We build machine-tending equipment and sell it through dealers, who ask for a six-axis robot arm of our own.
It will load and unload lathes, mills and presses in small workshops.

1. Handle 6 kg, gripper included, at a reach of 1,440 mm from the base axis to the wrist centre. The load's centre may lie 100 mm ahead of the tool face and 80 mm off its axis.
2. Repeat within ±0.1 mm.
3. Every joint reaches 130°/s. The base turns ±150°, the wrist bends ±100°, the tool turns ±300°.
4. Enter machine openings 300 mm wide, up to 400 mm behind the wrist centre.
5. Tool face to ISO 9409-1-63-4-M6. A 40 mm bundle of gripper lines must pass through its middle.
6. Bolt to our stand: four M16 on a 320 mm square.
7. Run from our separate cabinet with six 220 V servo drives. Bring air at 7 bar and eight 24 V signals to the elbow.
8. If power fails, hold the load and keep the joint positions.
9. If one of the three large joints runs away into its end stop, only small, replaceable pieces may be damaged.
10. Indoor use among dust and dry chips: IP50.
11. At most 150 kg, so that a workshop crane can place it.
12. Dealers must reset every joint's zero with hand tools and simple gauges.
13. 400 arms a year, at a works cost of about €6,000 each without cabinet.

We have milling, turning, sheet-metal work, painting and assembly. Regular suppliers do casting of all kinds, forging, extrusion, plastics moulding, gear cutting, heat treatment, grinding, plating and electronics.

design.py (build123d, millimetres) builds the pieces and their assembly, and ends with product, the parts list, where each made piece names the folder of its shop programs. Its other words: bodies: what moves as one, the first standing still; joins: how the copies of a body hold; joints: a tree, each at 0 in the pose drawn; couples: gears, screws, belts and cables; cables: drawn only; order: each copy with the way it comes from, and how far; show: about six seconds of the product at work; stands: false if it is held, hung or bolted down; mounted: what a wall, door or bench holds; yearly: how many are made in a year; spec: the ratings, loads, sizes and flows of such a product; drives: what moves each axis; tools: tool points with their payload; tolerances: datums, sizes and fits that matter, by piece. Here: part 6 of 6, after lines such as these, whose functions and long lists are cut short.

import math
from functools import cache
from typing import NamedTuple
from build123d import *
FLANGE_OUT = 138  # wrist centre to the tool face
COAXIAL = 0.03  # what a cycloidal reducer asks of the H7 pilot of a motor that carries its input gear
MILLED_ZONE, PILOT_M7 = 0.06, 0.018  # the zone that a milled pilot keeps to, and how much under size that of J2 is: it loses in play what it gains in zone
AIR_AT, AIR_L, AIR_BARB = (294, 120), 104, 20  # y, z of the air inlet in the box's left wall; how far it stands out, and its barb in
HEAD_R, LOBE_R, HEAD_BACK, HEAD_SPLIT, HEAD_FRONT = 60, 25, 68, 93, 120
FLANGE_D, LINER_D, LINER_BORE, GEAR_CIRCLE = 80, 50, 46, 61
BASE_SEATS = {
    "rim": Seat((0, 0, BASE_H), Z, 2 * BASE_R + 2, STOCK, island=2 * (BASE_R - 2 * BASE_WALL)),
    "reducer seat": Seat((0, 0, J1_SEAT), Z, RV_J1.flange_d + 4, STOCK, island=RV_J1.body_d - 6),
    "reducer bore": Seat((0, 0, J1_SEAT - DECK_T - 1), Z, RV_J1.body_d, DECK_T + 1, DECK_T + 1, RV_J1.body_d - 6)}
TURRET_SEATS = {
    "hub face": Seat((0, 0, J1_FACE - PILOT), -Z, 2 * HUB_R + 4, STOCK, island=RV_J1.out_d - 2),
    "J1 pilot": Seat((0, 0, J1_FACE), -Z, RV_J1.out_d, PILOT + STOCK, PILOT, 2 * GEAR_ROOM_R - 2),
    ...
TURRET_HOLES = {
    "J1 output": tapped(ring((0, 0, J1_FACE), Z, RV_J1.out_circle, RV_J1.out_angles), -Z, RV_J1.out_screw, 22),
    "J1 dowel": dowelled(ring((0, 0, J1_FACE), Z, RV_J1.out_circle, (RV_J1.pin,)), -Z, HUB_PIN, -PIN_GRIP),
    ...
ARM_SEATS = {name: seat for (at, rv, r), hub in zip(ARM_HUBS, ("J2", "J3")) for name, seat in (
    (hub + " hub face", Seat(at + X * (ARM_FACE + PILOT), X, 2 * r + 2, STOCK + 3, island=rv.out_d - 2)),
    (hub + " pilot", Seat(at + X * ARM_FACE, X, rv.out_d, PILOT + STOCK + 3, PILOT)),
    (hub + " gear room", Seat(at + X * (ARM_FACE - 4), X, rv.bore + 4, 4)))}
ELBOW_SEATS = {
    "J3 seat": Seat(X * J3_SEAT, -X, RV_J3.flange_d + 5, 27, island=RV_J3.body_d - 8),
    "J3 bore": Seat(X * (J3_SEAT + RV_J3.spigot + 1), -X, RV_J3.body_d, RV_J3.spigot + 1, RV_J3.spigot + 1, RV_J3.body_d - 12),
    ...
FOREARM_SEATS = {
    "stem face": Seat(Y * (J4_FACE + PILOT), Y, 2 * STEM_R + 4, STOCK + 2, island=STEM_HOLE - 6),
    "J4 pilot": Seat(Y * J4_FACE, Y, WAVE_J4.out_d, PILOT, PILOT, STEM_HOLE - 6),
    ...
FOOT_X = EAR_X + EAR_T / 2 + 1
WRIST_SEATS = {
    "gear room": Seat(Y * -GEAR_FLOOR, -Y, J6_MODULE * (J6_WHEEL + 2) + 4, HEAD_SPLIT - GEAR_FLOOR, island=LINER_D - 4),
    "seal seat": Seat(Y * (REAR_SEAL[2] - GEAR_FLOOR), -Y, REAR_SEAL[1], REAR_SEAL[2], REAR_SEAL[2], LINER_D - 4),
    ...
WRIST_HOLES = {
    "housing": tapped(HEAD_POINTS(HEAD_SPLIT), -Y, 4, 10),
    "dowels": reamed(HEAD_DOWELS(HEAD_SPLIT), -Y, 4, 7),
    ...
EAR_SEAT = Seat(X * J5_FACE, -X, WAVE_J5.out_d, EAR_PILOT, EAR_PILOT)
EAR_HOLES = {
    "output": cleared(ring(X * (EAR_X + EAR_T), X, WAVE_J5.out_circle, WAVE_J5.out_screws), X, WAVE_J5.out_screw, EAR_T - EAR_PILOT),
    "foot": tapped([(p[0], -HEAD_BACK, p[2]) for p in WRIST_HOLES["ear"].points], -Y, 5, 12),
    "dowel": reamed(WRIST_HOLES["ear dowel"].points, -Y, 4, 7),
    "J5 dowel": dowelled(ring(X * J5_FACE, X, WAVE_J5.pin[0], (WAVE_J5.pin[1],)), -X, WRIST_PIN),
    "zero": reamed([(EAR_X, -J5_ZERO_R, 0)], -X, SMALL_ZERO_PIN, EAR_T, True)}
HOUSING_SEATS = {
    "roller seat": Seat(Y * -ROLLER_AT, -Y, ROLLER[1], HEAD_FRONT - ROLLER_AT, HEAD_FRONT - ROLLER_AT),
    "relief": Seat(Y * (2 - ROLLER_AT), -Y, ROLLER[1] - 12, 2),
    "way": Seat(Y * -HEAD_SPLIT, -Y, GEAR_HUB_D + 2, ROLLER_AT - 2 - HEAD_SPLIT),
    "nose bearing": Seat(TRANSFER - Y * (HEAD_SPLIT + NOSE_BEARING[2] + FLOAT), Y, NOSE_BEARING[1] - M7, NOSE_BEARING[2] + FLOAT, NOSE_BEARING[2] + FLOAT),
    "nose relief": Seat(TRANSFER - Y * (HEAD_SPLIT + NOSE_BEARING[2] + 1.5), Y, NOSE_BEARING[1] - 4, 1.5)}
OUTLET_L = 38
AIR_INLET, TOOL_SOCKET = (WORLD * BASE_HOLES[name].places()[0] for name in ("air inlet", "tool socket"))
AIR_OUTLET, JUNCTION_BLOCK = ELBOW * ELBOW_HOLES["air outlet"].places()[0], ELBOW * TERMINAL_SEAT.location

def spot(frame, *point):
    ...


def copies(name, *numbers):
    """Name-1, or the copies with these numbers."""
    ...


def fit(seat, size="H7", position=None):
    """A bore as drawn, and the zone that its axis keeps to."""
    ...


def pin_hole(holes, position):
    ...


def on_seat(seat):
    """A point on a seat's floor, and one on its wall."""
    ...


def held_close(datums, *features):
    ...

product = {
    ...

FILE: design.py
    "tolerances": {
        "Base": held_close(None, fit(BASE_SEATS["reducer bore"])),
        # The pilots of the J2 and J3 motors are cut through their reducers' bores, in the same set-up, and are coaxial with them: with datum C of the turret, and datum B of the elbow.
        # J3's is bored to H7. J2's is too large for the boring head and is milled to M7: zone and play together leave either motor's shaft about 0.05 off its reducer's axis at most.
        "Turret": held_close(on_seat(TURRET_SEATS["J1 pilot"]) + on_seat(TURRET_SEATS["J2 bore"])[1:], fit(TURRET_SEATS["J1 pilot"]), fit(TURRET_SEATS["J2 bore"]),
                             fit(TURRET_SEATS["J2 motor pilot"], "JS7", MILLED_ZONE), fit(TURRET_SEATS["J1 motor pilot"], position=MILLED_ZONE),
                             fit(TURRET_SEATS["gear bearing"], position=0.05), fit(TURRET_SEATS["needle bearing"], "JS7", 0.05), *pin_hole(TURRET_HOLES["J1 dowel"], 0.08)),
        "Lower arm": held_close(None, fit(ARM_SEATS["J2 pilot"]), fit(ARM_SEATS["J3 pilot"])),
        "Flange liner": held_close(None, {"at": [0, 0, FLANGE_OUT - 8], "d": LINER_BORE, "size": "H7"}),  # it centres the ring on a gripper's spigot
        "Elbow housing": held_close(on_seat(ELBOW_SEATS["J3 seat"])[:1] + on_seat(ELBOW_SEATS["J3 bore"])[1:], fit(ELBOW_SEATS["J3 bore"]), fit(ELBOW_SEATS["J3 motor pilot"], position=COAXIAL),
                                    fit(ELBOW_SEATS["J4 bore"])),
        "Forearm": held_close(on_seat(FOREARM_SEATS["J5 seat"])[:1] + on_seat(FOREARM_SEATS["J5 bore"])[1:], fit(FOREARM_SEATS["J4 pilot"]), fit(FOREARM_SEATS["J5 bore"]), fit(FOREARM_SEATS["support seat"], position=0.06)),
        "Wrist ear": held_close(on_seat(EAR_SEAT), fit(EAR_SEAT), *pin_hole(EAR_HOLES["dowel"], 0.04), {"at": [FOOT_X, -HEAD_BACK, 6], "place": 0.02}),
        "Wrist body": held_close([[FOOT_X, -HEAD_BACK, 6], [FOOT_X + 2, -HEAD_BACK - 3, 0]], fit(WRIST_SEATS["knuckle bore"], position=0.04), fit(WRIST_SEATS["transfer bearing"], "JS7", 0.04), *pin_hole(WRIST_HOLES["dowels"], 0.04)),
        "Flange housing": held_close(on_seat(HOUSING_SEATS["roller seat"]), fit(HOUSING_SEATS["roller seat"]), fit(HOUSING_SEATS["nose bearing"], "JS7", 0.04), {"at": [0, -HEAD_FRONT, HEAD_R - 3], "place": 0.05})},
    "spec": {"grams": 130000,
             "volts": 220, "ip": 50,  # the body's; the wrist's gears lie behind lip seals
             "mates": [["Tool flange-1", "PCD 63"], ["Base-1", "holes 320"]],
             "flows": [{"of": "air", "bar": 7, "in": spot(AIR_INLET, 0, 0, AIR_L - 2), "out": spot(AIR_OUTLET, 0, 0, OUTLET_L - 2), "bore": 5}]},
    "stands": False,
    "mounted": ["Base-1", *copies("Floor bolt", 1, 2, 3, 4)]}
